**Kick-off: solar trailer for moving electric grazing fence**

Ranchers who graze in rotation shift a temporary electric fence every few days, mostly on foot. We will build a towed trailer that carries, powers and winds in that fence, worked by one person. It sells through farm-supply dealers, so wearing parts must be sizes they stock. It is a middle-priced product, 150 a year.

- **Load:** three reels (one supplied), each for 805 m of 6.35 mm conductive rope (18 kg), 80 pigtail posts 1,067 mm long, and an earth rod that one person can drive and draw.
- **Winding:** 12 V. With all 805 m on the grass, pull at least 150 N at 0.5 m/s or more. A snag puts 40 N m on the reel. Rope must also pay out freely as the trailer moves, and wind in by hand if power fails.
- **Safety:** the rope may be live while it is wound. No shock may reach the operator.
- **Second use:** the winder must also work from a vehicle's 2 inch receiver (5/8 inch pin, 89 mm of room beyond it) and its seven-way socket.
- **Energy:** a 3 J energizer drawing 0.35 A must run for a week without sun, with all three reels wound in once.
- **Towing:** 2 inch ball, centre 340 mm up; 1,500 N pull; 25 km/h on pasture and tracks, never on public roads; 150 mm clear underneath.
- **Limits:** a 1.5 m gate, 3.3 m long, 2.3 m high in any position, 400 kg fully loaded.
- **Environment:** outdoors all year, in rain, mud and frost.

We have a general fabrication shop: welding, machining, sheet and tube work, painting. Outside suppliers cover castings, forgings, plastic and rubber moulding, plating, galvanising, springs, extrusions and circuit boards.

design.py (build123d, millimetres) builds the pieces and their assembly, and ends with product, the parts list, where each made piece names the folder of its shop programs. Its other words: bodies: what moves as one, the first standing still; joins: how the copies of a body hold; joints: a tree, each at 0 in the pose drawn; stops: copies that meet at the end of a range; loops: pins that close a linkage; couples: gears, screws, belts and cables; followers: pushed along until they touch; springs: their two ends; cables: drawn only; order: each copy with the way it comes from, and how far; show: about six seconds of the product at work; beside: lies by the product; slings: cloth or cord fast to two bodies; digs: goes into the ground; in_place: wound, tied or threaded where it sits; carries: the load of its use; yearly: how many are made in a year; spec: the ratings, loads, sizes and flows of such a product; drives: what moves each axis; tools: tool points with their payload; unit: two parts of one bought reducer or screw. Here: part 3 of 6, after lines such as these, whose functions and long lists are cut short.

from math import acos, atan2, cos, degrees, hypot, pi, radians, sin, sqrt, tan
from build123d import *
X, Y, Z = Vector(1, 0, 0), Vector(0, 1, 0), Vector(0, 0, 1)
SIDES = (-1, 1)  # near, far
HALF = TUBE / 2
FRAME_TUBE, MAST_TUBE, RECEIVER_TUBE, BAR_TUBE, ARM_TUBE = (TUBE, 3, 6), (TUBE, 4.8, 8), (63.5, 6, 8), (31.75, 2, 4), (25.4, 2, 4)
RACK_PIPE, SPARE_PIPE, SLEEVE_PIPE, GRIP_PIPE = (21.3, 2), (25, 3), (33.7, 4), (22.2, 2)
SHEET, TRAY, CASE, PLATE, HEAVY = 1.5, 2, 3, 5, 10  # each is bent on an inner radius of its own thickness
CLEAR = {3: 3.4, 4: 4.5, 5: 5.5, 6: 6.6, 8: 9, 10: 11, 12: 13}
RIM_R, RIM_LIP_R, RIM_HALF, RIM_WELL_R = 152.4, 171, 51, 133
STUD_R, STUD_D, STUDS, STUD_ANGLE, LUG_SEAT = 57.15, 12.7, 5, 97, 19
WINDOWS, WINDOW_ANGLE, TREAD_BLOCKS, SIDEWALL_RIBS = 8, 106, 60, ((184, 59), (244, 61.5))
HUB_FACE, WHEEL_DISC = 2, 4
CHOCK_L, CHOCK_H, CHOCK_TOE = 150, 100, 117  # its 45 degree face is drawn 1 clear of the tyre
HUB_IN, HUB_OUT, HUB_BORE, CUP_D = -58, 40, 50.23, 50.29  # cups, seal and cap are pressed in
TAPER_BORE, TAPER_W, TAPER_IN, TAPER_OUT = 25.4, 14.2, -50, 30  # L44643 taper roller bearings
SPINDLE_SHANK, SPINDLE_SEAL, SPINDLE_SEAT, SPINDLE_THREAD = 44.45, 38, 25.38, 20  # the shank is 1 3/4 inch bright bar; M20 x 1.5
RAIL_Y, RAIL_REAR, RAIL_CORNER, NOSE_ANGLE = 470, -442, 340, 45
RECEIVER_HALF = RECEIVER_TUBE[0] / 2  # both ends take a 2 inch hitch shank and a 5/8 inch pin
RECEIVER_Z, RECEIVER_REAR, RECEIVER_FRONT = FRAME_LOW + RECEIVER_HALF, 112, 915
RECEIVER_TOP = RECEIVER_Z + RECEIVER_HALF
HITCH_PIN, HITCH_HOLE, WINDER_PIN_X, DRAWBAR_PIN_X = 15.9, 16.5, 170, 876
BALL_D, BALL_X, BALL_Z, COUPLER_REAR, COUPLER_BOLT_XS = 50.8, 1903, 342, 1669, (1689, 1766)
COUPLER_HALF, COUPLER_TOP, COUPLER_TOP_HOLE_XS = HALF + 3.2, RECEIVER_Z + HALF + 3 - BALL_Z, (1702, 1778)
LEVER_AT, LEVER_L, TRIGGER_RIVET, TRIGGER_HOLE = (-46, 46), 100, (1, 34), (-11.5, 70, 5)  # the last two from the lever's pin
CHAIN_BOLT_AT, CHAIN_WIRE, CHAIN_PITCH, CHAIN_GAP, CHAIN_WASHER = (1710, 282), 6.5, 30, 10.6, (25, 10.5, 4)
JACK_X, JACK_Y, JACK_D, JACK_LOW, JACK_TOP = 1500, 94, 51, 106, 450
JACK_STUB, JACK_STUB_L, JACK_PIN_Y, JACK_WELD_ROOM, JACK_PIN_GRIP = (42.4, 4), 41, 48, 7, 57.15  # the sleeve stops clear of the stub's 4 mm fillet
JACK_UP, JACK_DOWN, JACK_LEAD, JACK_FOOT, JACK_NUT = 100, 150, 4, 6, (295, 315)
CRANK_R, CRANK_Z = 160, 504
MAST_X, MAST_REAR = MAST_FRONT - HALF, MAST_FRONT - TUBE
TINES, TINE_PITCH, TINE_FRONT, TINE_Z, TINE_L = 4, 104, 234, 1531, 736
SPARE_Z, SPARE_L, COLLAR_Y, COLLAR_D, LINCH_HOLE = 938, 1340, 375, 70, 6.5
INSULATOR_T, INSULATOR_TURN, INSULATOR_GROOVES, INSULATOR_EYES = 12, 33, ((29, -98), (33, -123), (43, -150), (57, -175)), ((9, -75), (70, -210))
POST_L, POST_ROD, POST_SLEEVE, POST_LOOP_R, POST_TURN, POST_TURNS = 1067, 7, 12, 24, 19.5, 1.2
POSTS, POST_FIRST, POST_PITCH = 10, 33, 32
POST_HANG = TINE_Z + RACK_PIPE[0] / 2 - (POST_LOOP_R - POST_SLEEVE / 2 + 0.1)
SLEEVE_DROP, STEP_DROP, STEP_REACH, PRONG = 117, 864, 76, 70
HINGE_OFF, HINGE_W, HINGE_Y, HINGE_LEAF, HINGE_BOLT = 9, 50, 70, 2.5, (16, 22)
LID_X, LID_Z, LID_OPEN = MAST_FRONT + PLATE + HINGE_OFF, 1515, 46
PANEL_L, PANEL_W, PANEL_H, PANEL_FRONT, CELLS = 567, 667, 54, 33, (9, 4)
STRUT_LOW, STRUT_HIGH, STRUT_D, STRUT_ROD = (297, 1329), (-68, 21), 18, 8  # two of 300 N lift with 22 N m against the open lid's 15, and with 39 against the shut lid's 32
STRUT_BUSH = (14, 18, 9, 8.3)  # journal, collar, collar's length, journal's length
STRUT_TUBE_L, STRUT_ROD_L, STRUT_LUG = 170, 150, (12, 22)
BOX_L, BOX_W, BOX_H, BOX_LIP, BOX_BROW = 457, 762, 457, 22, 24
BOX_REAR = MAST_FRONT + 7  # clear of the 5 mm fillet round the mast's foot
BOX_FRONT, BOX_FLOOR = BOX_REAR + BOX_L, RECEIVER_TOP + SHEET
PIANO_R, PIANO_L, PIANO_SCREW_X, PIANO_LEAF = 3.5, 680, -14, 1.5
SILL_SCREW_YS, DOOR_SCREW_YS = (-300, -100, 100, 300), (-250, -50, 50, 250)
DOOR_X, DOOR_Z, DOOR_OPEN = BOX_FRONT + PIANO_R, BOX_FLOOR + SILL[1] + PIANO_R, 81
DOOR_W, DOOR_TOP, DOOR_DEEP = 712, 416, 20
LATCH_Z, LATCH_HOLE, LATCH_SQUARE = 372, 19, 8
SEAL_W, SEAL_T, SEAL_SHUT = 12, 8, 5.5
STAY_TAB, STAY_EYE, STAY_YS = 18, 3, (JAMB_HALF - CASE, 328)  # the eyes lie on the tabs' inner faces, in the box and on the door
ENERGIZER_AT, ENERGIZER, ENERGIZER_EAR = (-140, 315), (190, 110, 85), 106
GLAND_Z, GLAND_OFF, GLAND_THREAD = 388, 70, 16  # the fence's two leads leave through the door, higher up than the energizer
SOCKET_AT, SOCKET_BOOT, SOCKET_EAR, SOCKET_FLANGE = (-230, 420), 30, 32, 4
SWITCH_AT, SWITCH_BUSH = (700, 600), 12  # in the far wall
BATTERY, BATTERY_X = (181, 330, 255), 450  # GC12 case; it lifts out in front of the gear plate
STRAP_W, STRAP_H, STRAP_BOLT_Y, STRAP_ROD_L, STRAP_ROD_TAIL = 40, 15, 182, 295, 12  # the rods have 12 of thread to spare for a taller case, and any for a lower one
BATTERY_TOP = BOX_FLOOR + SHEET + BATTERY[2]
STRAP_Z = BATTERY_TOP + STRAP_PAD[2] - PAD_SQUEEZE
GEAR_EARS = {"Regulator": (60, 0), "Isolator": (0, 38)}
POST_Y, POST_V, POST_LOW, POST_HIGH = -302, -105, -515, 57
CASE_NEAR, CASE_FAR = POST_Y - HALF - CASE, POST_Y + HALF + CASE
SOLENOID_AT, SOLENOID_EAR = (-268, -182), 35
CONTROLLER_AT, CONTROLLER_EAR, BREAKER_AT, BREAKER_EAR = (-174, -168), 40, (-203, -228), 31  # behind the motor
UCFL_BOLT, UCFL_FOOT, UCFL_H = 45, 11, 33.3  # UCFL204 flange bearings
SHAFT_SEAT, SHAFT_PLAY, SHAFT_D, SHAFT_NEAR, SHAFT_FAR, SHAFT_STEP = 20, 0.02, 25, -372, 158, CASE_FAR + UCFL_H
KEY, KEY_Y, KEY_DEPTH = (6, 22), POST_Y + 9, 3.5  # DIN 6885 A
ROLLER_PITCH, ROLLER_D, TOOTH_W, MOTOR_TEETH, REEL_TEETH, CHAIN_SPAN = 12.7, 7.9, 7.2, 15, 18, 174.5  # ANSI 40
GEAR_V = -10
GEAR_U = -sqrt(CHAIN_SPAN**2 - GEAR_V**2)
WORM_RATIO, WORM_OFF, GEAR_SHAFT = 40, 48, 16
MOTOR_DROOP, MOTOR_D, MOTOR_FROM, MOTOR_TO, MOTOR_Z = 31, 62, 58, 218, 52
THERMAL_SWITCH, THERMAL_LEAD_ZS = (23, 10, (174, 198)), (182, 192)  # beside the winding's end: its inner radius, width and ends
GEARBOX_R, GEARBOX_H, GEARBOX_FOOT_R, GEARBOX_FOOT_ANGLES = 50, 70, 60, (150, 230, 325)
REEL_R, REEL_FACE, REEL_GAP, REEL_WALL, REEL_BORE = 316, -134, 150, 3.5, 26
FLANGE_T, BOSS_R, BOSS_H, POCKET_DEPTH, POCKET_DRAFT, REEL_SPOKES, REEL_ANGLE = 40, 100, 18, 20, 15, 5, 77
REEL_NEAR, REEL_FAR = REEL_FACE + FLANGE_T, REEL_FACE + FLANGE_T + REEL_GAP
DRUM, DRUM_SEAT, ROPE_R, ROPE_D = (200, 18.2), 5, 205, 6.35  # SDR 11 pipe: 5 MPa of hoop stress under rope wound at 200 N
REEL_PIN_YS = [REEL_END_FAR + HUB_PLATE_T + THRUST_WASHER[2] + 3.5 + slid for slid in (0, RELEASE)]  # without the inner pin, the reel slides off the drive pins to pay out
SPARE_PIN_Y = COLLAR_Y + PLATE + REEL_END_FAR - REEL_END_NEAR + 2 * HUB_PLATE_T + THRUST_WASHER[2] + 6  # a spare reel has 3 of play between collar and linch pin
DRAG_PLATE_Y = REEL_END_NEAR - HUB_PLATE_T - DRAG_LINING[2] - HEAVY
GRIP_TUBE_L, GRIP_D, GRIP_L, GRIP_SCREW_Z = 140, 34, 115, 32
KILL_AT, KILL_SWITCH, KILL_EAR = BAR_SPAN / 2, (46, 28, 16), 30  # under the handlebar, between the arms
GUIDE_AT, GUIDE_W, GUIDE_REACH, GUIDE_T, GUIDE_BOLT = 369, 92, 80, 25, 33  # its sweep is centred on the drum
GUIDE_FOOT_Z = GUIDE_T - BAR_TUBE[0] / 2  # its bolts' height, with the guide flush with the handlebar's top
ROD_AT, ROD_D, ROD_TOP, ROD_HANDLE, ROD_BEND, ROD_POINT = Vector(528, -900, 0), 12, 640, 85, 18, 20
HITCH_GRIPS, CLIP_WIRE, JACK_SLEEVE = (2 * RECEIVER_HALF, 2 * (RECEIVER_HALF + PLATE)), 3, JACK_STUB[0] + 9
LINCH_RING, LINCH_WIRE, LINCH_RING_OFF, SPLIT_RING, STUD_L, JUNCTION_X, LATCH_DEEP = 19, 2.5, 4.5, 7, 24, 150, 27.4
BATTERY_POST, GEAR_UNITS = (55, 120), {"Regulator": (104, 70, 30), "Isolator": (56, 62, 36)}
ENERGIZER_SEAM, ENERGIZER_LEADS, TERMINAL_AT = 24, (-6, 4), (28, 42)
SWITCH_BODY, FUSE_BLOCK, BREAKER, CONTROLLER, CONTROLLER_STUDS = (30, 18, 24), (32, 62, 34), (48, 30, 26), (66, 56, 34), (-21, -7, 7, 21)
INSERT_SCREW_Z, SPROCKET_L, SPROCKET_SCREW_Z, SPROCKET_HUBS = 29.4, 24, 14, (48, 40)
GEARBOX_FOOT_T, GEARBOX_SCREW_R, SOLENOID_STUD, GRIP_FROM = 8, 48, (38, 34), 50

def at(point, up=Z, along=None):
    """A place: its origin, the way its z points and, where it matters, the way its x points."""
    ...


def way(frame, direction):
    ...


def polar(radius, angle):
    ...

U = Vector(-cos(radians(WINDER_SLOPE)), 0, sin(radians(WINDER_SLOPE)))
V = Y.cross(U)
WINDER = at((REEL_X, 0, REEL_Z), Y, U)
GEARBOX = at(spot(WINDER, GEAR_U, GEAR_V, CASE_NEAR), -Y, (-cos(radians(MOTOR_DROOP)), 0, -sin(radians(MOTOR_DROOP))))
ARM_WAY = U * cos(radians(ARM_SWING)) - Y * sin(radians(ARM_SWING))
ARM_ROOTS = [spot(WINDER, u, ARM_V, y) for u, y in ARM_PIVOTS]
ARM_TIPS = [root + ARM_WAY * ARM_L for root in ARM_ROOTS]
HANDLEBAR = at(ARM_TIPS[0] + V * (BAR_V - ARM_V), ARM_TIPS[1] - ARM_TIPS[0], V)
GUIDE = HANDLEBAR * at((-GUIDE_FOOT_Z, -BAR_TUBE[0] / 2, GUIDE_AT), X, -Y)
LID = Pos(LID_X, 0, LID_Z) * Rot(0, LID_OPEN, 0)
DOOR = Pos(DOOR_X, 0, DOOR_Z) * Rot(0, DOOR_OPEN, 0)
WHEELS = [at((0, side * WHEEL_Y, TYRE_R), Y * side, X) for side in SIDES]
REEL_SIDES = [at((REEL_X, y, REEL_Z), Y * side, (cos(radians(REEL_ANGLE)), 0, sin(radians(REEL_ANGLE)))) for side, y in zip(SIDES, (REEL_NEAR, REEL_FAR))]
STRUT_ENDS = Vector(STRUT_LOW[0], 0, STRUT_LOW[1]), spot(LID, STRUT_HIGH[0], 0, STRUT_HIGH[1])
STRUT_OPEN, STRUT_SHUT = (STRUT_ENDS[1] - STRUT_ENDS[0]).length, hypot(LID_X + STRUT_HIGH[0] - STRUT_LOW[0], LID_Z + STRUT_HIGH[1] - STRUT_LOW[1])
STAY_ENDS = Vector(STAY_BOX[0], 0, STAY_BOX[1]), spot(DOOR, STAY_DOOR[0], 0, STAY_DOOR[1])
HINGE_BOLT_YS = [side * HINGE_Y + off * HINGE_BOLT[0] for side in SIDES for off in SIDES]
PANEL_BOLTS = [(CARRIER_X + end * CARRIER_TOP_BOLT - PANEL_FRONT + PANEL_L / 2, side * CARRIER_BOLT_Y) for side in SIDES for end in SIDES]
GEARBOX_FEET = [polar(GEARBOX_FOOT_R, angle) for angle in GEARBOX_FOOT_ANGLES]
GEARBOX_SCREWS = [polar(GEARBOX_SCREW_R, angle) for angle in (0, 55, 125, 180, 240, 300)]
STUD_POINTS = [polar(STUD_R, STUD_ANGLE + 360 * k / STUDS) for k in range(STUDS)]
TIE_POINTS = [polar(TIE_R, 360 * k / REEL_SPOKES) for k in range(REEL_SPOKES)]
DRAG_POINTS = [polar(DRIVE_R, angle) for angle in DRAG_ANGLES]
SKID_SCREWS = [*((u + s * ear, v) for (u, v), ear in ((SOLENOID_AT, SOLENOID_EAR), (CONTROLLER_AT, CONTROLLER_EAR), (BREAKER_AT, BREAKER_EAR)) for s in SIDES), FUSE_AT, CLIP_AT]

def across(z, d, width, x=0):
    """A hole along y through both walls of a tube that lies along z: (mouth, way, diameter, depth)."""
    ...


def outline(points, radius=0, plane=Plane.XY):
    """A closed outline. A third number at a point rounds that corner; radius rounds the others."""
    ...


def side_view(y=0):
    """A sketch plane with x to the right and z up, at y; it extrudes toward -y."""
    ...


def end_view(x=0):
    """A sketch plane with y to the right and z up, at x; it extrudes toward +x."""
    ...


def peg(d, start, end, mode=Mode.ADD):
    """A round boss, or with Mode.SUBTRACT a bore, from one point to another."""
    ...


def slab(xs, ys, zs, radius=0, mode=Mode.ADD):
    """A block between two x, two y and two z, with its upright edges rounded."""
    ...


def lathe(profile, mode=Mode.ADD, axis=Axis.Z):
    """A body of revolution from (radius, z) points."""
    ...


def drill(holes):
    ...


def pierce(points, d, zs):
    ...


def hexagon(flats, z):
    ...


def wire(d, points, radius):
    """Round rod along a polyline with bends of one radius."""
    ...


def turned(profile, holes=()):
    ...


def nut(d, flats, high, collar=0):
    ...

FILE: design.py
def make_wheel_rim():
    barrel = [(RIM_LIP_R, RIM_HALF + 8), (RIM_LIP_R, RIM_HALF), (RIM_R, RIM_HALF), (RIM_R, 30), (RIM_WELL_R + 3, 20)]
    lining = [(RIM_WELL_R, 22), (RIM_R - 3, 32), (RIM_R - 3, RIM_HALF + 3, 5), (RIM_LIP_R - 4, RIM_HALF + 3), (RIM_LIP_R - 4, RIM_HALF + 8)]
    flip = lambda points: [(p[0], -p[1], *p[2:]) for p in points[::-1]]
    face = HUB_FACE + WHEEL_DISC
    with BuildPart() as rim:
        lathe([*barrel, *flip(barrel), *flip(lining), *lining])
        lathe([(33, HUB_FACE), (74, HUB_FACE), (90, HUB_FACE + 8), (RIM_WELL_R + 1, HUB_FACE + 10), (RIM_WELL_R + 1, face + 10), (89, face + 8, 20), (73, face, 12), (33, face)])
        with BuildSketch():
            with PolarLocations(0, WINDOWS, WINDOW_ANGLE):
                add(outline([(80, 0), (120, -30), (120, 30)], 6))
        extrude(amount=20, mode=Mode.SUBTRACT)
        with Locations(*((*point, face) for point in STUD_POINTS)):
            CounterSinkHole(STUD_D / 2 + 0.9, LUG_SEAT / 2, WHEEL_DISC, 60)
    return rim.part


def make_tyre_valve():
    return turned([(0, 0), (6, 0), (5, 14), (3.5, 16), (3.5, 22), (4.5, 22), (4.5, 32), (0, 32)])


def make_hub():
    bore = HUB_BORE / 2
    with BuildPart() as hub:
        lathe([(bore, HUB_IN), (32, HUB_IN), (33, HUB_FACE - 10, 6), (72, HUB_FACE - 10), (72, HUB_FACE), (32.5, HUB_FACE), (31, HUB_OUT, 3), (bore, HUB_OUT),
               (bore, TAPER_OUT - TAPER_W), (21, TAPER_OUT - TAPER_W), (21, TAPER_IN + TAPER_W), (bore, TAPER_IN + TAPER_W)])
        for x, y in STUD_POINTS:
            peg(STUD_D, (x, y, HUB_FACE), (x, y, HUB_FACE + STUD_L))
    return hub.part


def make_bearing_cone():
    """With its rollers."""
    return turned([(TAPER_BORE / 2, 0), (22, 0), (22, 2), (19, TAPER_W), (TAPER_BORE / 2, TAPER_W)])


def make_bearing_cup():
    return turned([(22.05, 2), (CUP_D / 2, 2), (CUP_D / 2, TAPER_W), (19.05, TAPER_W)])


def make_grease_seal():
    lip, case = SPINDLE_SEAL / 2 - 0.7, CUP_D / 2
    return turned([(lip + 1, 0), (case, 0), (case, 6.4), (lip + 2, 6.4), (lip, 4.4), (lip, 3.4)])


def make_castle_nut():
    with BuildPart() as castle:
        add(nut(SPINDLE_THREAD, 30, 12, 19))
        with PolarLocations(0, 3, 0, 180):
            with Locations((0, 0, 16)):
                Box(32, 4.5, 8, mode=Mode.SUBTRACT)
    return castle.part


def make_split_pin():
    with BuildPart() as pin:
        peg(3.8, (0, 0, 0), (0, 0, -36))
        with Locations((0, 0, 2)):
            Sphere(3.2)
    return pin.part


def make_grease_cap():
    bore = CUP_D / 2
    return turned([(bore - 1.5, -7), (bore, -7), (bore, 0), (bore + 2, 0), (bore + 2, 2), (bore, 3), (bore - 1, 42, 6), (13, 42), (13, 40.5), (bore - 2.5, 40.5, 4.5)])


def make_cap_plug():
    return turned([(0, -3), (13, -3), (13, 0), (17, 0), (17, 3, 1.5), (8, 3), (7, 1.5), (0, 1.5)])


def make_lug_nut():
    """Its 60 degree cone centres the wheel."""
    with BuildPart() as lug:
        extrude(hexagon(20.6, 1), 13)
        lathe([(0, -3), (LUG_SEAT / 2 - 3 * tan(radians(30)), -3), (LUG_SEAT / 2 + tan(radians(30)), 1), (0, 1)])
        peg(STUD_D, (0, 0, -3), (0, 0, 14), Mode.SUBTRACT)
    return lug.part


def make_wheel_chock():
    """Origin on the ground at its toe; x runs away from the tyre."""
    with BuildPart() as chock:
        extrude(outline([(0, 0), (CHOCK_L, 0), (CHOCK_H + 20, CHOCK_H), (CHOCK_H, CHOCK_H)], plane=side_view()), 50, both=True)
    return chock.part


# ---------------------------------------------------------------- coupler, chains and jack

def rivet_head(d, high, point, out):
    """A domed head on a face."""
    with Locations(at(point, out)):
        add(turned([(0, 0), (d / 2, 0), (d / 2, high, high - 0.2), (0, high)]))


def make_coupler():
    """Origin at the centre of the 2 inch ball; the channel fits a 2 inch tongue."""
    rear, half, inner, (px, pz) = COUPLER_REAR - BALL_X, COUPLER_HALF, HALF + 0.2, LEVER_AT
    with BuildPart() as body:
        extrude(outline([(rear, -37), (-50, -37, 40), (0, -20), (0, COUPLER_TOP), (rear, COUPLER_TOP)], plane=side_view()), half, both=True)
        fillet(body.edges().filter_by(Axis.X).group_by(Axis.Z)[-1], 7)
        lathe([(0, -21), (39, -21), (39, -17.5), (32, -15), (32, 38, 31), (0, 38)])
        for side in SIDES:
            slab((rear + 2, -52), sorted((side * (half - 1), side * (half + 4))), (-37, -34))
            extrude(outline([(px - 16, COUPLER_TOP - 1), (px + 22, COUPLER_TOP - 1), (px + 22, pz + 10, 6), (px - 10, pz + 10, 9)], plane=side_view(side * 11.8)), 3, dir=Y * side)
        slab((px + 12, px + 20), (-12, 12), (pz + 2, pz + 9))
        peg(8, (px, -14, pz), (px, 14, pz))
        extrude(outline([(-inner, -40), (inner, -40), (inner, COUPLER_TOP - 3, 4), (-inner, COUPLER_TOP - 3, 4)], plane=end_view(rear)), -rear - 80, dir=X, mode=Mode.SUBTRACT)
        lathe([(0, -40), (BALL_D / 2 + 0.4, -40), (BALL_D / 2 + 0.4, BALL_D / 2 + 0.4, BALL_D / 2), (0, BALL_D / 2 + 0.4)], Mode.SUBTRACT)
        peg(9, (-66, -half, 0), (-66, half, 0))  # the underjaw's rivet
        for side in SIDES:
            rivet_head(16, 4, (-66, side * half, 0), Y * side)
            rivet_head(12, 3, (px, side * 14.8, pz), Y * side)
        pierce([(x - BALL_X, 0) for x in COUPLER_TOP_HOLE_XS], CLEAR[12], (COUPLER_TOP - 3, COUPLER_TOP))
        drill([across(RECEIVER_Z - BALL_Z, CLEAR[12], 2 * half, x - BALL_X) for x in COUPLER_BOLT_XS])
    return body.part


def make_coupler_lever():
    """Origin on its pin; its trigger lands on the coupler's back."""
    reach = LEVER_AT[1] - COUPLER_TOP
    with BuildPart() as lever:
        extrude(outline([(-12, -12, 11), (12, -12, 11), (12, 60, 30), (16, LEVER_L, 4), (4, LEVER_L, 4), (-4, 66), (-reach, 80, 3), (-reach, 62, 3), (-14, 50, 5), (-reach + 2, 32, 5), (-12, 16)], plane=side_view()), 11.5, both=True)
        for side in SIDES:
            rivet_head(10, 2.5, (TRIGGER_RIVET[0], side * 11.5, TRIGGER_RIVET[1]), Y * side)
        drill([across(0, 8.2, 23), across(TRIGGER_HOLE[1], TRIGGER_HOLE[2], 23, TRIGGER_HOLE[0])])
    return lever.part


def chain_link():
    """Along x from the seat of the link before it to the seat of the next."""
    with BuildPart() as link:
        with BuildSketch(mode=Mode.PRIVATE) as eye:
            with Locations((CHAIN_PITCH / 2, 0)):
                SlotOverall(CHAIN_PITCH + CHAIN_WIRE + 1, CHAIN_GAP + CHAIN_WIRE)
        path = eye.sketch.wire()
        with BuildSketch(Plane(path @ 0, z_dir=path % 0)):
            Circle(CHAIN_WIRE / 2)
        sweep(path=path)
    return link.part


def safety_chain(route):
    """Links along a route from the chain bolt, with a hook at the end."""
    path, knots, run = Wire.make_polygon(route, close=False), [Vector(route[0])], 0
    for run in range(int(path.length)):
        point = path @ (run / path.length)
        if (point - knots[-1]).length >= CHAIN_PITCH:
            knots.append(knots[-1] + (point - knots[-1]).normalized() * CHAIN_PITCH)
    link, normal, solids = chain_link(), Y, []
    for start, end in zip(knots, knots[1:]):
        along = (end - start).normalized()
        normal = (normal - along * normal.dot(along)).normalized()
        solids.append(at(start, normal, along) * link)
        normal = along.cross(normal)
    hook = wire(7, [(22, 14, 0), (-3.6, 14, 0), (-3.6, -10, 0), (52, -10, 0), (80, 4, 0), (66, 30, 0), (46, 26, 0)], 10)
    return Compound([solid for piece in (*solids, at(knots[-1], -normal, along) * hook) for solid in piece.solids()])


def make_near_chain():
    return safety_chain([(3, -8.3, 4), (-15, -8.3, -20), (-44, -16, -23), (-72, -20, -12), (-94, -41, 14), (-110, -43, 74), (-114, -25, 95), (-122, 27, 96), (-126, 45, 75), (-134, 44, -110)])


def make_far_chain():
    return safety_chain([(-3, 8.3, 4), (15, 8.3, -20), (6, 28, -41), (-22, 38, -36), (-48, 43, -8), (-60, 43, 30), (-62, 43, 74), (-63, 25, 95), (-66, -25, 95), (-67, -45, 74), (-72, -56, 0), (-76, -56, -125)])


def make_jack_tube():
    """Origin on the ground under the jack. Its sleeve is pinned on the drawbar's stub, and swings up for towing."""
    r, sleeve = JACK_D / 2, HALF + JACK_WELD_ROOM - JACK_Y
    with BuildPart() as jack:
        peg(JACK_SLEEVE, (0, sleeve, RECEIVER_Z), (0, -r + 4, RECEIVER_Z))
        peg(90, (0, -r - 5, RECEIVER_Z), (0, -r + 1, RECEIVER_Z))
        lathe([(0, JACK_LOW), (r, JACK_LOW), (r, JACK_TOP - 8), (r + 1.5, JACK_TOP - 8), (r + 1.5, JACK_TOP, 3), (0, JACK_TOP)])
        lathe([(0, JACK_LOW), (r - 2.5, JACK_LOW), (r - 2.5, JACK_TOP - 8), (7.1, JACK_TOP - 8), (7.1, JACK_TOP), (0, JACK_TOP)], Mode.SUBTRACT)
        peg(JACK_STUB[0] + 0.6, (0, sleeve, RECEIVER_Z), (0, HALF + JACK_STUB_L - JACK_Y, RECEIVER_Z), Mode.SUBTRACT)
        pierce([(0, JACK_PIN_Y - JACK_Y)], HITCH_HOLE, (RECEIVER_Z - 30, RECEIVER_Z + 30))
        slab((r - 4, r - 2), (-2, 2), (JACK_LOW, JACK_LOW + 30))  # keeps the leg from turning
    return jack.part

def make_jack_leg():
    r = JACK_D / 2 - 2.7
    with BuildPart() as leg:
        lathe([(0, 0), (48, 0), (48, JACK_FOOT), (r, JACK_FOOT), (r, JACK_NUT[1]), (8.05, JACK_NUT[1]), (8.05, JACK_NUT[0]), (r - 3, JACK_NUT[0]), (r - 3, JACK_FOOT), (0, JACK_FOOT)])
        slab((r - 1.6, r + 1), (-2.2, 2.2), (JACK_FOOT, JACK_NUT[1]), mode=Mode.SUBTRACT)
    return leg.part


def make_jack_screw():
    """A 16 x 4 lead screw with its stop washer, thrust collars and crank."""
    stop = JACK_NUT[0] - JACK_DOWN
    with BuildPart() as screw:
        lathe([(0, stop - 4), (15, stop - 4), (15, stop), (8, stop), (8, JACK_TOP - 16), (16, JACK_TOP - 16), (16, JACK_TOP - 8), (7, JACK_TOP - 8), (7, JACK_TOP + 0.2),
               (11, JACK_TOP + 0.2), (11, JACK_TOP + 24, 3), (0, JACK_TOP + 24)])
        add(wire(11, [(0, 0, JACK_TOP + 20), (0, 0, JACK_TOP + 34), (-38, 0, CRANK_Z), (-CRANK_R, 0, CRANK_Z), (-CRANK_R, 0, CRANK_Z - 70)], 14))
    return screw.part


def make_jack_knob():
    return turned([(0, -32), (27, -32, 9), (27, -12, 8), (13, -8, 4), (12, 16), (5.46, 16), (5.46, -20), (0, -20)])


# ---------------------------------------------------------------- lid hardware and solar panel

def hinge_leaf(side, knuckles):
    """side: -1 reaches down the head plate and carries the pin, 1 reaches up the lid."""
    back, reach = -HINGE_OFF, HINGE_BOLT[1] + 9
    with BuildPart() as leaf:
        extrude(outline([(-HINGE_W / 2, side * 9), (HINGE_W / 2, side * 9), (HINGE_W / 2, side * reach, 5), (-HINGE_W / 2, side * reach, 5)], plane=end_view(back)), HINGE_LEAF, dir=X)
        for start, end in knuckles:
            peg(14, (0, start, 0), (0, end, 0))
            extrude(outline([(back, side * 10), (back + HINGE_LEAF, side * 10), (-3, side * 5), (-6, 0), (back, side * 4)], plane=side_view(start)), end - start, dir=Y)
        peg(8 if side < 0 else 8.15, (0, -HINGE_W / 2 - 2, 0), (0, HINGE_W / 2 + 2, 0), Mode.ADD if side < 0 else Mode.SUBTRACT)
        drill([((back, off * HINGE_BOLT[0], side * HINGE_BOLT[1]), X, CLEAR[6], HINGE_LEAF) for off in SIDES])
    return leaf.part


def make_hinge_foot():
    return hinge_leaf(-1, [(-HINGE_W / 2, -11.2), (11.2, HINGE_W / 2)])


def make_hinge_leaf():
    return hinge_leaf(1, [(-11, 11)])


def strut_eye():
    peg(STRUT_D + 3, (0, -STRUT_ROD / 2, 0), (0, STRUT_ROD / 2, 0))
    drill([across(0, STRUT_BUSH[0], STRUT_ROD)])


def make_strut_tube():
    r, low, high = STRUT_D / 2, STRUT_SHUT - STRUT_ROD_L, STRUT_OPEN - STRUT_ROD_L + 6
    with BuildPart() as strut:
        lathe([(0, 8), (3.5, 8), (3.5, 13), (r, 16), (r, STRUT_TUBE_L, 2), (4.05, STRUT_TUBE_L), (4.05, high), (r - 1.5, high), (r - 1.5, low), (0, low)])
        strut_eye()
    return strut.part


def make_strut_rod():
    r = STRUT_D / 2 - 1.55
    with BuildPart() as rod:
        lathe([(0, -8), (3.5, -8), (3.5, -13), (STRUT_ROD / 2, -13), (STRUT_ROD / 2, 6 - STRUT_ROD_L), (r, 6 - STRUT_ROD_L), (r, -STRUT_ROD_L), (0, -STRUT_ROD_L)])
        strut_eye()
    return rod.part


def panel_rim(inset):
    return (inset - PANEL_L / 2, PANEL_L / 2 - inset), (inset - PANEL_W / 2, PANEL_W / 2 - inset)


def make_panel_frame():
    with BuildPart() as frame:
        slab(*panel_rim(0), (0, PANEL_H))
        for inset, zs in ((30, (0, 2)), (2, (2, PANEL_H - 2)), (11, (PANEL_H - 2, PANEL_H))):
            slab(*panel_rim(inset), zs, mode=Mode.SUBTRACT)
        with BuildSketch(*(Plane.XY.offset(PANEL_H * k / 4) for k in (1, 2, 3))):
            Rectangle(PANEL_L + 2, PANEL_W + 2)
            Rectangle(PANEL_L - 1.2, PANEL_W - 1.2, mode=Mode.SUBTRACT)
        extrude(amount=1.5, mode=Mode.SUBTRACT)
        for x, y in PANEL_BOLTS:
            peg(11, (x, y, 2), (x, y, 12))  # M6 rivet nuts
        pierce(PANEL_BOLTS, 6, (0, 12))
    return frame.part


def make_panel_laminate():
    with BuildPart() as laminate:
        slab(*panel_rim(4), (PANEL_H - 6, PANEL_H - 2))
    return laminate.part


def make_panel_seal():
    with BuildPart() as seal:
        slab(*panel_rim(2), (PANEL_H - 8, PANEL_H - 2))
        slab(*panel_rim(4), (PANEL_H - 6, PANEL_H - 2), mode=Mode.SUBTRACT)
        slab(*panel_rim(11), (PANEL_H - 8, PANEL_H - 6), mode=Mode.SUBTRACT)
    return seal.part


def make_panel_cells():
    across_, along = (PANEL_W - 50) / CELLS[0], (PANEL_L - 60) / CELLS[1]
    with BuildPart() as cells:
        with BuildSketch(Plane.XY.offset(PANEL_H - 2)):
            with GridLocations(along, across_, CELLS[1], CELLS[0]):
                Rectangle(along - 3, across_ - 3)
        extrude(amount=1.5)
    return cells.part


def make_junction_box():
    with BuildPart() as box:
        slab((JUNCTION_X - 90, JUNCTION_X), (-50, 50), (PANEL_H - 30, PANEL_H - 6), 6)
    return box.part


# ---------------------------------------------------------------- door hardware and electrics

def piano_leaf(side):
    """side: -1 lies on the sill and carries the pin, 1 lies on the door."""
    zs, count = sorted((side * PIANO_R, side * (PIANO_R - PIANO_LEAF))), 17
    pitch = PIANO_L / count
    with BuildPart() as leaf:
        slab((-23, -PIANO_R - 0.3), (-PIANO_L / 2, PIANO_L / 2), zs)
        for k in range(side > 0, count, 2):
            start, end = k * pitch - PIANO_L / 2 + 0.1, (k + 1) * pitch - PIANO_L / 2 - 0.1
            slab((-5, -1), (start, end), zs)
            peg(2 * PIANO_R - 0.1, (0, start, 0), (0, end, 0))
        peg(3.8 if side < 0 else 3.95, (0, -PIANO_L / 2, 0), (0, PIANO_L / 2, 0), Mode.ADD if side < 0 else Mode.SUBTRACT)
        pierce([(PIANO_SCREW_X, y) for y in (SILL_SCREW_YS if side < 0 else DOOR_SCREW_YS)], CLEAR[5], zs)
    return leaf.part


def make_door_stay():
    """Wire rope with two eyes; z runs across the box from the eye on the tab."""
    span, shift = (STAY_ENDS[1] - STAY_ENDS[0]).length, STAY_YS[0] - STAY_YS[1]
    with BuildPart() as stay:
        for x, z, end in ((0, 0, 1), (span, shift, -1)):
            peg(13, (x, 0, z), (x, 0, z + STAY_EYE))
            slab(sorted((x, x + end * 24)), (-2.5, 2.5), (z, z + STAY_EYE))
            pierce([(x, 0)], CLEAR[5], (z, z + STAY_EYE))
        peg(2.4, (20, 0, STAY_EYE / 2), (span - 20, 0, shift + STAY_EYE / 2))
    return stay.part


def make_door_seal():
    """It follows the edges of the door's four flanges."""
    side, low, high = DOOR_W / 2 - 1, PIANO_R + SHEET, DOOR_TOP - 1
    with BuildPart() as seal:
        for grow, mode in ((SEAL_W / 2, Mode.ADD), (-SEAL_W / 2, Mode.SUBTRACT)):
            slab((-side - grow, side + grow), (low - grow, high + grow), (0, SEAL_T), mode=mode)
    return seal.part


def make_latch_body():
    return turned([(6.05, -LATCH_DEEP), (LATCH_HOLE / 2, -LATCH_DEEP), (LATCH_HOLE / 2, 0), (14, 0), (13, 4), (6.05, 4)])


def make_latch_handle():
    half = LATCH_SQUARE / 2
    with BuildPart() as handle:
        lathe([(0, -LATCH_DEEP - 0.2), (6, -LATCH_DEEP - 0.2), (6, 4.1), (9, 4.1), (8, 18), (0, 18)])
        slab((-30, 30), (-6, 6), (16, 26), 5)
        slab((-half, half), (-half, half), (-LATCH_DEEP - 0.2 - CASE, -LATCH_DEEP))
        peg(5, (0, 0, -LATCH_DEEP - 0.2 - CASE), (0, 0, -LATCH_DEEP + 9), Mode.SUBTRACT)
    return handle.part


def make_battery():
    wide, long, high = BATTERY
    with BuildPart() as battery:
        slab((-wide / 2, wide / 2), (-long / 2, long / 2), (0, high), 6)
        chamfer(battery.edges().group_by(Axis.Z)[-1], 3)
        for side in SIDES:
            peg(20, (BATTERY_POST[0], side * BATTERY_POST[1], high), (BATTERY_POST[0], side * BATTERY_POST[1], high + 18))
    return battery.part


def wall_unit(size, ears):
    """A moulded case on two screw ears."""
    long, wide, high = size
    with BuildPart() as unit:
        slab((-long / 2, long / 2), (-wide / 2, wide / 2), (0, high), 4)
        chamfer(unit.edges().group_by(Axis.Z)[-1], 2)
        slab((-ears[0] - 7, ears[0] + 7), (-ears[1] - 7, ears[1] + 7), (0, 3), 4)
        pierce([(s * ears[0], s * ears[1]) for s in SIDES], CLEAR[4], (0, 3))
    return unit.part


def make_regulator():
    with BuildPart() as regulator:
        add(wall_unit(GEAR_UNITS["Regulator"], GEAR_EARS["Regulator"]))
        slab((-30, 30), (0, 24), (GEAR_UNITS["Regulator"][2] - 1, GEAR_UNITS["Regulator"][2]), 2, Mode.SUBTRACT)
    return regulator.part


def make_fence_switch():
    """z = 0 is the wall's outer face; the toggle is worked from outside."""
    long, wide, deep = SWITCH_BODY
    with BuildPart() as switch:
        slab((-long / 2, long / 2), (-wide / 2, wide / 2), (-deep, -SHEET), 2)
        peg(SWITCH_BUSH, (0, 0, -SHEET), (0, 0, 9))
        peg(4.5, (0, 0, 7), (0, 2.5, 24))
    return switch.part


def make_fuse_block():
    """Clamps on the battery's plus post, whose foot is the origin."""
    wide, long, high = FUSE_BLOCK
    with BuildPart() as block:
        slab((-wide / 2, wide / 2), (wide / 2 - long, wide / 2), (1, high), 5)
        chamfer(block.edges().group_by(Axis.Z)[-1], 2)
        peg(20, (0, 0, 0), (0, 0, 19), Mode.SUBTRACT)
    return block.part


def make_isolator():
    high = GEAR_UNITS["Isolator"][2]
    with BuildPart() as isolator:
        add(wall_unit(GEAR_UNITS["Isolator"], GEAR_EARS["Isolator"]))
        peg(40, (0, 0, high), (0, 0, high + 6))
        slab((-5, 5), (-22, 22), (high + 6, high + 22), 4)
    return isolator.part


def energizer_rim(inset):
    return (inset - ENERGIZER[0] / 2, ENERGIZER[0] / 2 - inset), (inset - ENERGIZER[1] / 2, ENERGIZER[1] / 2 - inset)


def make_energizer_base():
    with BuildPart() as base:
        slab(*energizer_rim(0), (0, ENERGIZER_SEAM), 8)
        slab((-ENERGIZER_EAR - 9, ENERGIZER_EAR + 9), (-14, 14), (0, 3), 6)
        slab(*energizer_rim(3), (3, ENERGIZER_SEAM), 5, Mode.SUBTRACT)
        pierce([(s * ENERGIZER_EAR, 0) for s in SIDES], CLEAR[5], (0, 3))
        drill([((x, -ENERGIZER[1] / 2, 12), Y, 5, 3) for x in ENERGIZER_LEADS])
    return base.part


def make_energizer_cover():
    with BuildPart() as cover:
        for inset, mode in ((0, Mode.ADD), (3, Mode.SUBTRACT)):
            with BuildPart(mode=mode) as shell:
                slab(*energizer_rim(inset), (ENERGIZER_SEAM, ENERGIZER[2] - 26 - inset / 2), 8 - inset)
                (x0, x1), (y0, y1) = energizer_rim(inset)
                corners = lambda step: [(x0 + step, y0 + step), (x1 - step, y0 + step), (x1 - step, y1 - step), (x0 + step, y1 - step)]
                loft([outline(corners(step), 8 - inset, Plane.XY.offset(z)).face() for step, z in ((0, ENERGIZER[2] - 26 - inset / 2), (22, ENERGIZER[2] - inset))], ruled=True)
        drill([((s * TERMINAL_AT[0], ENERGIZER[1] / 2, TERMINAL_AT[1]), -Y, 6, 3) for s in SIDES])
    return cover.part


def make_energizer_terminal():
    return turned([(0, -9), (3, -9), (3, 0), (7, 0), (7, 7), (11, 7), (11, 18, 2), (0, 18)])


def make_pulse_transformer():
    with BuildPart() as transformer:
        slab((-78, -14), (-40, 18), (3, 50), 3)
    return transformer.part


def make_pulse_capacitor():
    with BuildPart() as capacitor:
        peg(38, (64, -36, 22), (64, 44, 22))
    return capacitor.part


def make_charging_board():
    with BuildPart() as board:
        slab((32, 33.6), (-46, 28), (3, 58))
        slab((10, 32), (-12, 14), (18, 42))
        peg(12, (32, -30, 40), (12, -30, 40))
    return board.part


def make_output_board():
    with BuildPart() as board:
        slab((-84, 28), (36, 37.6), (3, 54))
        for x in (-70, -50, -10, 10):
            peg(9, (x, 32, 12), (x, 32, 36))
    return board.part


def make_lead_clip():
    """Its jaws close on a bar along y through the origin."""
    with BuildPart() as clip:
        extrude(outline([(-8, -9), (8, -9), (13, 20, 8), (15, 72, 3), (6, 72), (0, 40), (-6, 72), (-15, 72, 3), (-13, 20, 8)], plane=side_view()), 8, both=True)
        drill([across(0, ROD_D, 16)])
        slab((-ROD_D / 2 + 0.4, ROD_D / 2 - 0.4), (-8, 8), (-9, 0), mode=Mode.SUBTRACT)
    return clip.part


# ---------------------------------------------------------------- winder drive

def make_bearing_housing():
    """UCFL204 with its outer ring; x runs through the bolts."""
    with BuildPart() as housing:
        with BuildSketch():
            Circle(30)
            add(outline([(-UCFL_BOLT - 11.5, -8, 9), (0, -29), (UCFL_BOLT + 11.5, -8, 9), (UCFL_BOLT + 11.5, 8, 9), (0, 29), (-UCFL_BOLT - 11.5, 8, 9)]))
        extrude(amount=UCFL_FOOT)
        lathe([(0, UCFL_FOOT), (29, UCFL_FOOT), (28, 25.5, 3), (0, 25.5)])
        lathe([(0, 0), (20, 0), (20, 7), (14.9, 7), (14.9, 11), (18.05, 11), (18.05, 19), (14.9, 19), (14.9, 23), (22, 23), (22, 25.5), (0, 25.5)], Mode.SUBTRACT)
        pierce([(s * UCFL_BOLT, 0) for s in SIDES], CLEAR[10], (0, UCFL_FOOT))
    return housing.part


def make_bearing_insert():
    bore = SHAFT_SEAT / 2
    return turned([(bore + 0.6, 2.3), (14.8, 2.3), (14.8, 11.05), (18, 11.05), (18, 18.95), (14.8, 18.95), (14.8, UCFL_H), (bore + 0.6, UCFL_H), (bore, UCFL_H - 0.6), (bore, 2.9)], [((15, 0, INSERT_SCREW_Z), -X, 6, 6)])


def pitch_radius(teeth):
    return ROLLER_PITCH / 2 / sin(pi / teeth)


def sprocket(teeth, bore, key, hub):
    """Teeth about z = 0 with a roller seat on +x, the hub toward +z, the keyway on +y and the set screw on +x."""
    pitch, seat, end = pitch_radius(teeth), ROLLER_D / 2 + 0.1, SPROCKET_L - TOOTH_W / 2
    with BuildPart() as wheel:
        with BuildSketch(Plane.XY.offset(-TOOTH_W / 2)):
            Circle(pitch + 3.2)
            with PolarLocations(pitch, teeth):
                Circle(seat, mode=Mode.SUBTRACT)
                add(outline([(-1, -seat + 0.3), (5, -seat - 2.2), (5, seat + 2.2), (-1, seat - 0.3)]), mode=Mode.SUBTRACT)
        extrude(amount=TOOTH_W)
        peg(hub, (0, 0, 0), (0, 0, end))
        peg(bore, (0, 0, -TOOTH_W), (0, 0, end), Mode.SUBTRACT)
        slab((-key / 2, key / 2), (0, bore / 2 + 2.8), (-TOOTH_W, end), mode=Mode.SUBTRACT)
        peg(6, (0, 0, SPROCKET_SCREW_Z), (hub / 2, 0, SPROCKET_SCREW_Z), Mode.SUBTRACT)
    return wheel.part


def make_reel_sprocket():
    return sprocket(REEL_TEETH, SHAFT_SEAT, KEY[0], SPROCKET_HUBS[0])


def make_motor_sprocket():
    return sprocket(MOTOR_TEETH, GEAR_SHAFT, 5, SPROCKET_HUBS[1])


def make_roller_chain():
    """44 links in u and v, with the side plates drawn as bands."""
    big, small, gear = pitch_radius(REEL_TEETH), pitch_radius(MOTOR_TEETH), Vector(GEAR_U, GEAR_V)
    heading, flare = degrees(atan2(GEAR_V, GEAR_U)), degrees(acos((big - small) / CHAIN_SPAN))
    on_big, on_small = lambda a, grow=0: Vector(polar(big + grow, a)), lambda a, grow=0: gear + Vector(polar(small + grow, a))
    wraps = lambda a: abs((a - heading + 180) % 360 - 180)
    motor_seat = degrees(atan2(way(GEARBOX, X).dot(V), way(GEARBOX, X).dot(U)))
    rollers = [on_big(a) for k in range(REEL_TEETH) if wraps(a := 360 * k / REEL_TEETH) >= flare]
    rollers += [on_small(a) for k in range(MOTOR_TEETH) if wraps(a := motor_seat + 360 * k / MOTOR_TEETH) <= flare]
    rollers += [on_big(heading + s * flare) * (1 - k / 14) + on_small(heading + s * flare) * (k / 14) for s in SIDES for k in range(2, 13)]
    with BuildPart() as chain:
        with BuildSketch(Plane.XY.offset(TOOTH_W / 2 + 0.4), Plane.XY.offset(-TOOTH_W / 2 - 3.4)):
            for grow, mode in ((5.5, Mode.ADD), (-5.5, Mode.SUBTRACT)):
                with BuildLine():
                    Line(on_big(heading - flare, grow), on_small(heading - flare, grow))
                    ThreePointArc(*(on_small(heading + k * flare, grow) for k in (-1, 0, 1)))
                    Line(on_small(heading + flare, grow), on_big(heading + flare, grow))
                    ThreePointArc(on_big(heading + flare, grow), on_big(heading + 180, grow), on_big(heading - flare, grow))
                make_face(mode=mode)
        extrude(amount=3, dir=Z)
        with Locations(*rollers):
            Cylinder(ROLLER_D / 2, TOOTH_W + 2)
    return chain.part


def make_gearbox_housing():
    """Origin on the chain case."""
    worm = lambda x: (x, WORM_OFF, MOTOR_Z)
    with BuildPart() as housing:
        lathe([(0, 0), (GEARBOX_R - 4, 0), (GEARBOX_R - 4, 4), (30, 4), (32, 30), (GEARBOX_R, 34, 5), (GEARBOX_R, GEARBOX_H), (0, GEARBOX_H)])
        for angle in GEARBOX_FOOT_ANGLES:
            with BuildSketch():
                with Locations(polar(GEARBOX_FOOT_R - 20, angle)):
                    SlotCenterToCenter(40, 20, rotation=angle)
            extrude(amount=GEARBOX_FOOT_T)
        peg(34, worm(-36), worm(MOTOR_FROM - 8))
        peg(MOTOR_D + 4, worm(MOTOR_FROM - 8), worm(MOTOR_FROM))
        for x, y in GEARBOX_SCREWS:
            peg(11, (x, y, GEARBOX_H - 16), (x, y, GEARBOX_H))
        peg(2 * GEARBOX_R - 16, (0, 0, MOTOR_Z - 10), (0, 0, GEARBOX_H), Mode.SUBTRACT)
        peg(GEAR_SHAFT + 0.1, (0, 0, 0), (0, 0, MOTOR_Z), Mode.SUBTRACT)
        peg(20, worm(-22), worm(22), Mode.SUBTRACT)
        peg(10.1, worm(-32), worm(MOTOR_FROM), Mode.SUBTRACT)
        pierce(GEARBOX_FEET, CLEAR[6], (0, GEARBOX_FOOT_T))
        pierce(GEARBOX_SCREWS, 4, (GEARBOX_H - 10, GEARBOX_H))
    return housing.part


def make_gearbox_cover():
    with BuildPart() as cover:
        lathe([(GEAR_SHAFT / 2 + 0.05, -9.9), (15, -9.9), (15, 0), (GEARBOX_R, 0), (GEARBOX_R, 3), (40, 3), (38, 5), (27, 5), (25, 10, 3), (0, 10), (0, 2), (GEAR_SHAFT / 2 + 0.05, 2)])
        for x, y in GEARBOX_SCREWS:
            peg(11, (x, y, 0), (x, y, 3))
        pierce(GEARBOX_SCREWS, CLEAR[4], (0, 3))
    return cover.part


def make_worm_wheel():
    """With the output shaft and its key."""
    r, tip = WORM_OFF - 8.5, -CASE - HALF - 8
    with BuildPart() as wheel:
        lathe([(0, tip), (GEAR_SHAFT / 2, tip), (GEAR_SHAFT / 2, MOTOR_Z - 9.9), (15, MOTOR_Z - 9.9), (15, MOTOR_Z - 8), (r, MOTOR_Z - 8), (r, MOTOR_Z + 8), (GEAR_SHAFT / 2, MOTOR_Z + 8),
               (GEAR_SHAFT / 2, GEARBOX_H), (0, GEARBOX_H)])
        slab((-2.5, 2.5), (0, GEAR_SHAFT / 2 + 2), (tip + 3, tip + 27))
    return wheel.part


def make_motor_can():
    """Along z, with its magnets and brush end."""
    r = MOTOR_D / 2
    return turned([(r - 3, MOTOR_FROM), (r, MOTOR_FROM), (r, MOTOR_TO, 4), (0, MOTOR_TO), (0, MOTOR_TO - 4), (5.05, MOTOR_TO - 4), (5.05, MOTOR_TO - 16), (r - 3, MOTOR_TO - 16),
                   (r - 3, 172), (21.5, 172), (21.5, 84), (r - 3, 84)], [((r, 0, z), -X, 3, 4) for z in THERMAL_LEAD_ZS])


def make_thermal_switch():
    """Opens the solenoid's coil circuit while the motor is too hot.."""
    inner, wide, zs = THERMAL_SWITCH
    with BuildPart() as switch:
        slab((inner, MOTOR_D / 2), (-wide / 2, wide / 2), zs)
        peg(MOTOR_D - 6, (0, 0, zs[0]), (0, 0, zs[1]), Mode.INTERSECT)
    return switch.part


def make_armature():
    """With its worm and commutator."""
    return turned([(0, -31.9), (5, -31.9), (5, -20), (8, -20), (8, 20), (5, 20), (5, 70), (17, 74), (17, 84), (21, 84), (21, 172), (17, 172), (17, 180), (11, 182), (11, 198), (5, 198), (5, MOTOR_TO - 4.1), (0, MOTOR_TO - 4.1)])


def make_solenoid():
    with BuildPart() as solenoid:
        slab((-SOLENOID_EAR - 8, SOLENOID_EAR + 8), (-12, 12), (0, 2), 8)
        lathe([(0, 2), (24, 2), (24, 52, 5), (0, 52)])
        peg(8, (0, -SOLENOID_STUD[0], SOLENOID_STUD[1]), (0, SOLENOID_STUD[0], SOLENOID_STUD[1]))
        for s in SIDES:
            peg(5, (s * 10, 0, 52), (s * 10, 0, 60))
        pierce([(s * SOLENOID_EAR, 0) for s in SIDES], CLEAR[5], (0, 2))
    return solenoid.part


def skid_unit(size, ear):
    """A sealed case on two screw ears along x."""
    long, wide, high = size
    with BuildPart() as unit:
        slab((-long / 2, long / 2), (-wide / 2, wide / 2), (0, high), 4)
        slab((-ear - 7, ear + 7), (-8, 8), (0, 2), 4)
        pierce([(s * ear, 0) for s in SIDES], CLEAR[5], (0, 2))
    return unit.part


def make_breaker():
    long, _, high = BREAKER
    with BuildPart() as breaker:
        add(skid_unit(BREAKER, BREAKER_EAR))
        for x, d in ((-long / 3, 5), (0, 9), (long / 3, 5)):  # two studs and the reset button
            peg(d, (x, 0, high), (x, 0, high + 8))
    return breaker.part


def make_controller():
    """Its studs are supply, motor, motor and return. Of the toggles on its upper end, one reverses the reel, to slacken a tight fence, and one lowers the supply limit for a vehicle."""
    long, _, high = CONTROLLER
    with BuildPart() as controller:
        add(skid_unit(CONTROLLER, CONTROLLER_EAR))
        for y in CONTROLLER_STUDS:
            peg(5, (9 - long / 2, y, high), (9 - long / 2, y, high + 8))
        with Locations((10, 0, high)):
            with GridLocations(0, 8, 1, 6):
                Box(36, 4, 8, mode=Mode.SUBTRACT)
        for y in (-16, 16):
            peg(12, (long / 2, y, high / 2), (long / 2 + 6, y, high / 2))
            peg(4.5, (long / 2 + 4, y, high / 2), (long / 2 + 20, y, high / 2 + 3))
    return controller.part


def make_button_fuse():
    """Origin under its screw."""
    with BuildPart() as holder:
        slab((-7, 12), (-7, 7), (0, 2), 4)
        slab((8, 38), (-7, 7), (0, 26), 3)
        pierce([(0, 0)], CLEAR[5], (0, 2))
    return holder.part


def make_grip():
    r, bore, deep = GRIP_D / 2, GRIP_PIPE[0] / 2 - 0.35, GRIP_TUBE_L - GRIP_FROM
    return turned([(bore, 0), (r + 2, 0), (r + 2, 5), (r - 1, 8), (r + 1, GRIP_L / 2, 200), (r, GRIP_L, 4), (7, GRIP_L), (7, deep), (bore, deep)])


def make_wind_button():
    return turned([(0, -20), (7, -20), (7, 0), (9, 0), (9, 3, 2), (0, 3)])


def make_kill_switch():
    """A latching mushroom button on two ears along x."""
    long, wide, high = KILL_SWITCH
    with BuildPart() as switch:
        slab((-long / 2, long / 2), (-wide / 2, wide / 2), (0, high), 4)
        slab((-KILL_EAR - 6, KILL_EAR + 6), (-7, 7), (0, 3), 4)
        lathe([(0, high), (7, high), (7, high + 4), (12, high + 4), (12, high + 9, 4), (0, high + 9)])
        pierce([(s * KILL_EAR, 0) for s in SIDES], CLEAR[4], (0, 3))
    return switch.part


def make_vehicle_plug():
    """North American seven-way trailer plug; z runs up its lead."""
    with BuildPart() as plug:
        lathe([(0, -98), (18, -98), (18, -52), (20, -50), (19, -18, 8), (9, -8), (8, 0), (0, 0)])
        slab((-42, 42), (-5, 5), (-26, -16), 4)
        slab((-5, 5), (-22, -10), (-90, -56))
        peg(28, (0, 0, -98), (0, 0, -72), Mode.SUBTRACT)
    return plug.part


def make_crank_handle():
    return turned([(0, -16), (4, -16), (4, 0), (8, 0), (8, 8), (11, 14), (14, 95, 9), (0, 95)])


def make_rope():
    """402 m on the drum, drawn as its outer layer of turns."""
    turns = int(REEL_GAP / ROPE_D)
    ridge = [(ROPE_R - (ROPE_D / 3 if k % 2 == 0 else 0), REEL_GAP * k / (2 * turns)) for k in range(2 * turns + 1)]
    return turned([(DRUM[0] / 2, 0), *ridge, (DRUM[0] / 2, REEL_GAP)])


# ---------------------------------------------------------------- fence parts that ride on the trailer

def make_post_loop():
    """The insulating sleeve of a pigtail post; origin in the loop, which winds toward -y."""
    with BuildPart() as sleeve:
        coil = Plane.XZ.location * Edge.make_helix(POST_TURN, POST_TURNS * POST_TURN, POST_LOOP_R)
        with BuildSketch(Plane(coil @ 0, z_dir=coil % 0)):
            Circle(POST_SLEEVE / 2 - 0.1)
        sweep(path=coil, is_frenet=True)
        peg(POST_SLEEVE, (POST_LOOP_R, 0, -SLEEVE_DROP), (POST_LOOP_R, 0, 1))
        peg(POST_ROD, (POST_LOOP_R, 0, -SLEEVE_DROP), (POST_LOOP_R, 0, -10), Mode.SUBTRACT)
    return sleeve.part


def make_post_rod():
    tip, step = POST_LOOP_R + POST_SLEEVE / 2 - POST_L, POST_LOOP_R - STEP_REACH
    with BuildPart() as rod:
        peg(POST_ROD, (POST_LOOP_R, 0, -10), (POST_LOOP_R, 0, tip))
        add(wire(POST_ROD - 0.4, [(POST_LOOP_R, 0, -STEP_DROP), (step, 0, -STEP_DROP), (step, 0, -STEP_DROP - PRONG)], 9))
    return rod.part


def make_strain_insulator():
    """A curved bar with grooves across its hollow side. It hangs by a split ring, whose centre is the origin."""
    flat = Plane((0, 0, 0), x_dir=Y, z_dir=X).rotated((0, 0, INSULATOR_TURN))
    with BuildPart() as insulator:
        with Locations(at((0, 0, 0), X, Z)):
            Torus(SPLIT_RING, 0.8)
        peg(4, (0, 0, 0.5 - SPLIT_RING), (0, 0, -36))
        extrude(outline([(-11, -32, 4), (7, -32, 4), (8, -60, 3), (16, -60, 3), (17, -42, 4), (28, -42, 4), (28, -135, 120), (68, -192, 6), (88, -198, 6), (88, -224, 6), (66, -238, 6), (-12, -150, 170)], plane=flat), INSULATOR_T / 2, both=True)
        with BuildSketch(flat):
            with Locations(*INSULATOR_GROOVES):
                Circle(7)
            with Locations(*INSULATOR_EYES):
                Circle(4)
        extrude(amount=INSULATOR_T / 2, both=True, mode=Mode.SUBTRACT)
    return insulator.part


# ---------------------------------------------------------------- where every copy stands

def lifted(places, distance):
    return [place * Pos(0, 0, distance) for place in places]


def behind(places, grip):
    """The far end of each bolt's grip, facing away from its head."""
    return [place * Pos(0, 0, -grip) * Rot(180, 0, 0) for place in places]


def on_plate(x, z, thickness=PLATE, y=0):
    """A plate that stands fore and aft, centred on y."""
    return at((x, y + thickness / 2, z), -Y, X)


def on_wheels(*locals_):
    return [wheel * local for wheel in WHEELS for local in locals_]


DIAGONAL_WAYS = [Vector(cos(radians(NOSE_ANGLE)), -side * sin(radians(NOSE_ANGLE)), 0) for side in SIDES]
FLIP, DOOR_FIXED, LID_FIXED = Rot(180, 0, 0), Pos(DOOR_X, 0, DOOR_Z), Pos(LID_X, 0, LID_Z)
BEARING_PLACES = [WINDER * at((0, 0, y), Z * side, Y) for side, y in zip(SIDES, (CASE_NEAR, CASE_FAR))]
SPROCKET_PLACES = WINDER * Pos(0, 0, POST_Y), GEARBOX * Pos(0, 0, -CASE - HALF)
MOTOR = GEARBOX * at((0, WORM_OFF, MOTOR_Z), X, Y)
SOLENOID, CONTROLLER_SEAT, BREAKER_SEAT = (WINDER * at((*point, POST_Y + HALF), -Z, X) for point in (SOLENOID_AT, CONTROLLER_AT, BREAKER_AT))
LATCH = DOOR * at((-PIANO_R, 0, LATCH_Z), X, Y)
COUPLER, JACK = Pos(BALL_X, 0, BALL_Z), Pos(JACK_X, JACK_Y, 0)
SOCKET = at((BOX_REAR, *SOCKET_AT), -X, Y)
SKID_SEATS = [WINDER * at((*point, POST_Y + HALF), -Z, X) for point in SKID_SCREWS]
BUTTON_FUSE, CABLE_CLIP = (seat * Rot(0, 0, -90) for seat in SKID_SEATS[-2:])
CABLE_TIES = [at(ARM_ROOTS[0] + ARM_WAY * along, ARM_WAY, V) for along in (205, 130)]
STAY_WAY = (STAY_ENDS[1] - STAY_ENDS[0]).normalized()
HITCH_PINS = [at((WINDER_PIN_X, -RECEIVER_HALF, RECEIVER_Z), -Y, Z), at((DRAWBAR_PIN_X, RECEIVER_HALF + PLATE, RECEIVER_Z), Y, Z)]
LINCH_PINS = [*(at((MAST_X, s * SPARE_PIN_Y, SPARE_Z), X * s, -Z) * Pos(0, 0, SPARE_PIPE[0] / 2) for s in SIDES), WINDER * at((SHAFT_D / 2, 0, REEL_PIN_YS[1]), X, Y)]
ARM_SEATS = [at(point + V * ARM_TUBE[0] / 2, V, U) for point in (*ARM_ROOTS, *ARM_TIPS)]
STRUT_SEATS = [at(end + Y * side * HALF, Y * side, X) for end in STRUT_ENDS for side in SIDES]
STRUT_GRIP = sum(STRUT_BUSH[2:])
POST_PLACES = [Pos(TINE_FRONT, -POST_FIRST - k * POST_PITCH, POST_HANG) for k in range(POSTS)]
HINGE_BOLTS = [frame * at((HINGE_LEAF - HINGE_OFF, y, side * HINGE_BOLT[1]), X, Y) for side, frame in zip(SIDES, (LID_FIXED, LID)) for y in HINGE_BOLT_YS]
BEARING_SEATS = [place * Pos(side * UCFL_BOLT, 0, UCFL_FOOT) * Rot(0, 0, 90) for place in BEARING_PLACES for side in SIDES]

GUIDE_SEATS = [GUIDE * at((-BAR_TUBE[0], side * GUIDE_BOLT, GUIDE_FOOT_Z), -X, Y) for side in SIDES]
KILL = HANDLEBAR * at((-BAR_TUBE[0] / 2, 0, KILL_AT), -X, Z)
TIE_SEATS = [side * Pos(*point, FLANGE_T + BOSS_H) for side in REEL_SIDES for point in TIE_POINTS]
DRAG_SEATS = [REEL_SIDES[0] * Pos(*point, REEL_NEAR - DRAG_PLATE_Y) for point in DRAG_POINTS]
STAY_SEATS = [at(end + Y * side * y, -Y * side, along) for end, y, along in zip(STAY_ENDS, STAY_YS, (X, way(DOOR, X))) for side in SIDES]
GLANDS = [DOOR * at((-PIANO_R, ENERGIZER_AT[0] - side * GLAND_OFF, GLAND_Z), X, Y) for side in SIDES]  # live, earth
FENCE_SWITCH = at((SWITCH_AT[0], BOX_W / 2, SWITCH_AT[1]), Y, X)
BATTERY_POSTS = [Pos(BATTERY_X + BATTERY_POST[0], side * BATTERY_POST[1], BATTERY_TOP) for side in SIDES]
STRAP_SEATS = [at((BATTERY_X, side * STRAP_BOLT_Y, z), Z * up, X) for z, up in ((RECEIVER_TOP, -1), (BOX_FLOOR, 1), (STRAP_Z + TRAY, 1)) for side in SIDES]  # under and on the floor, and on the strap
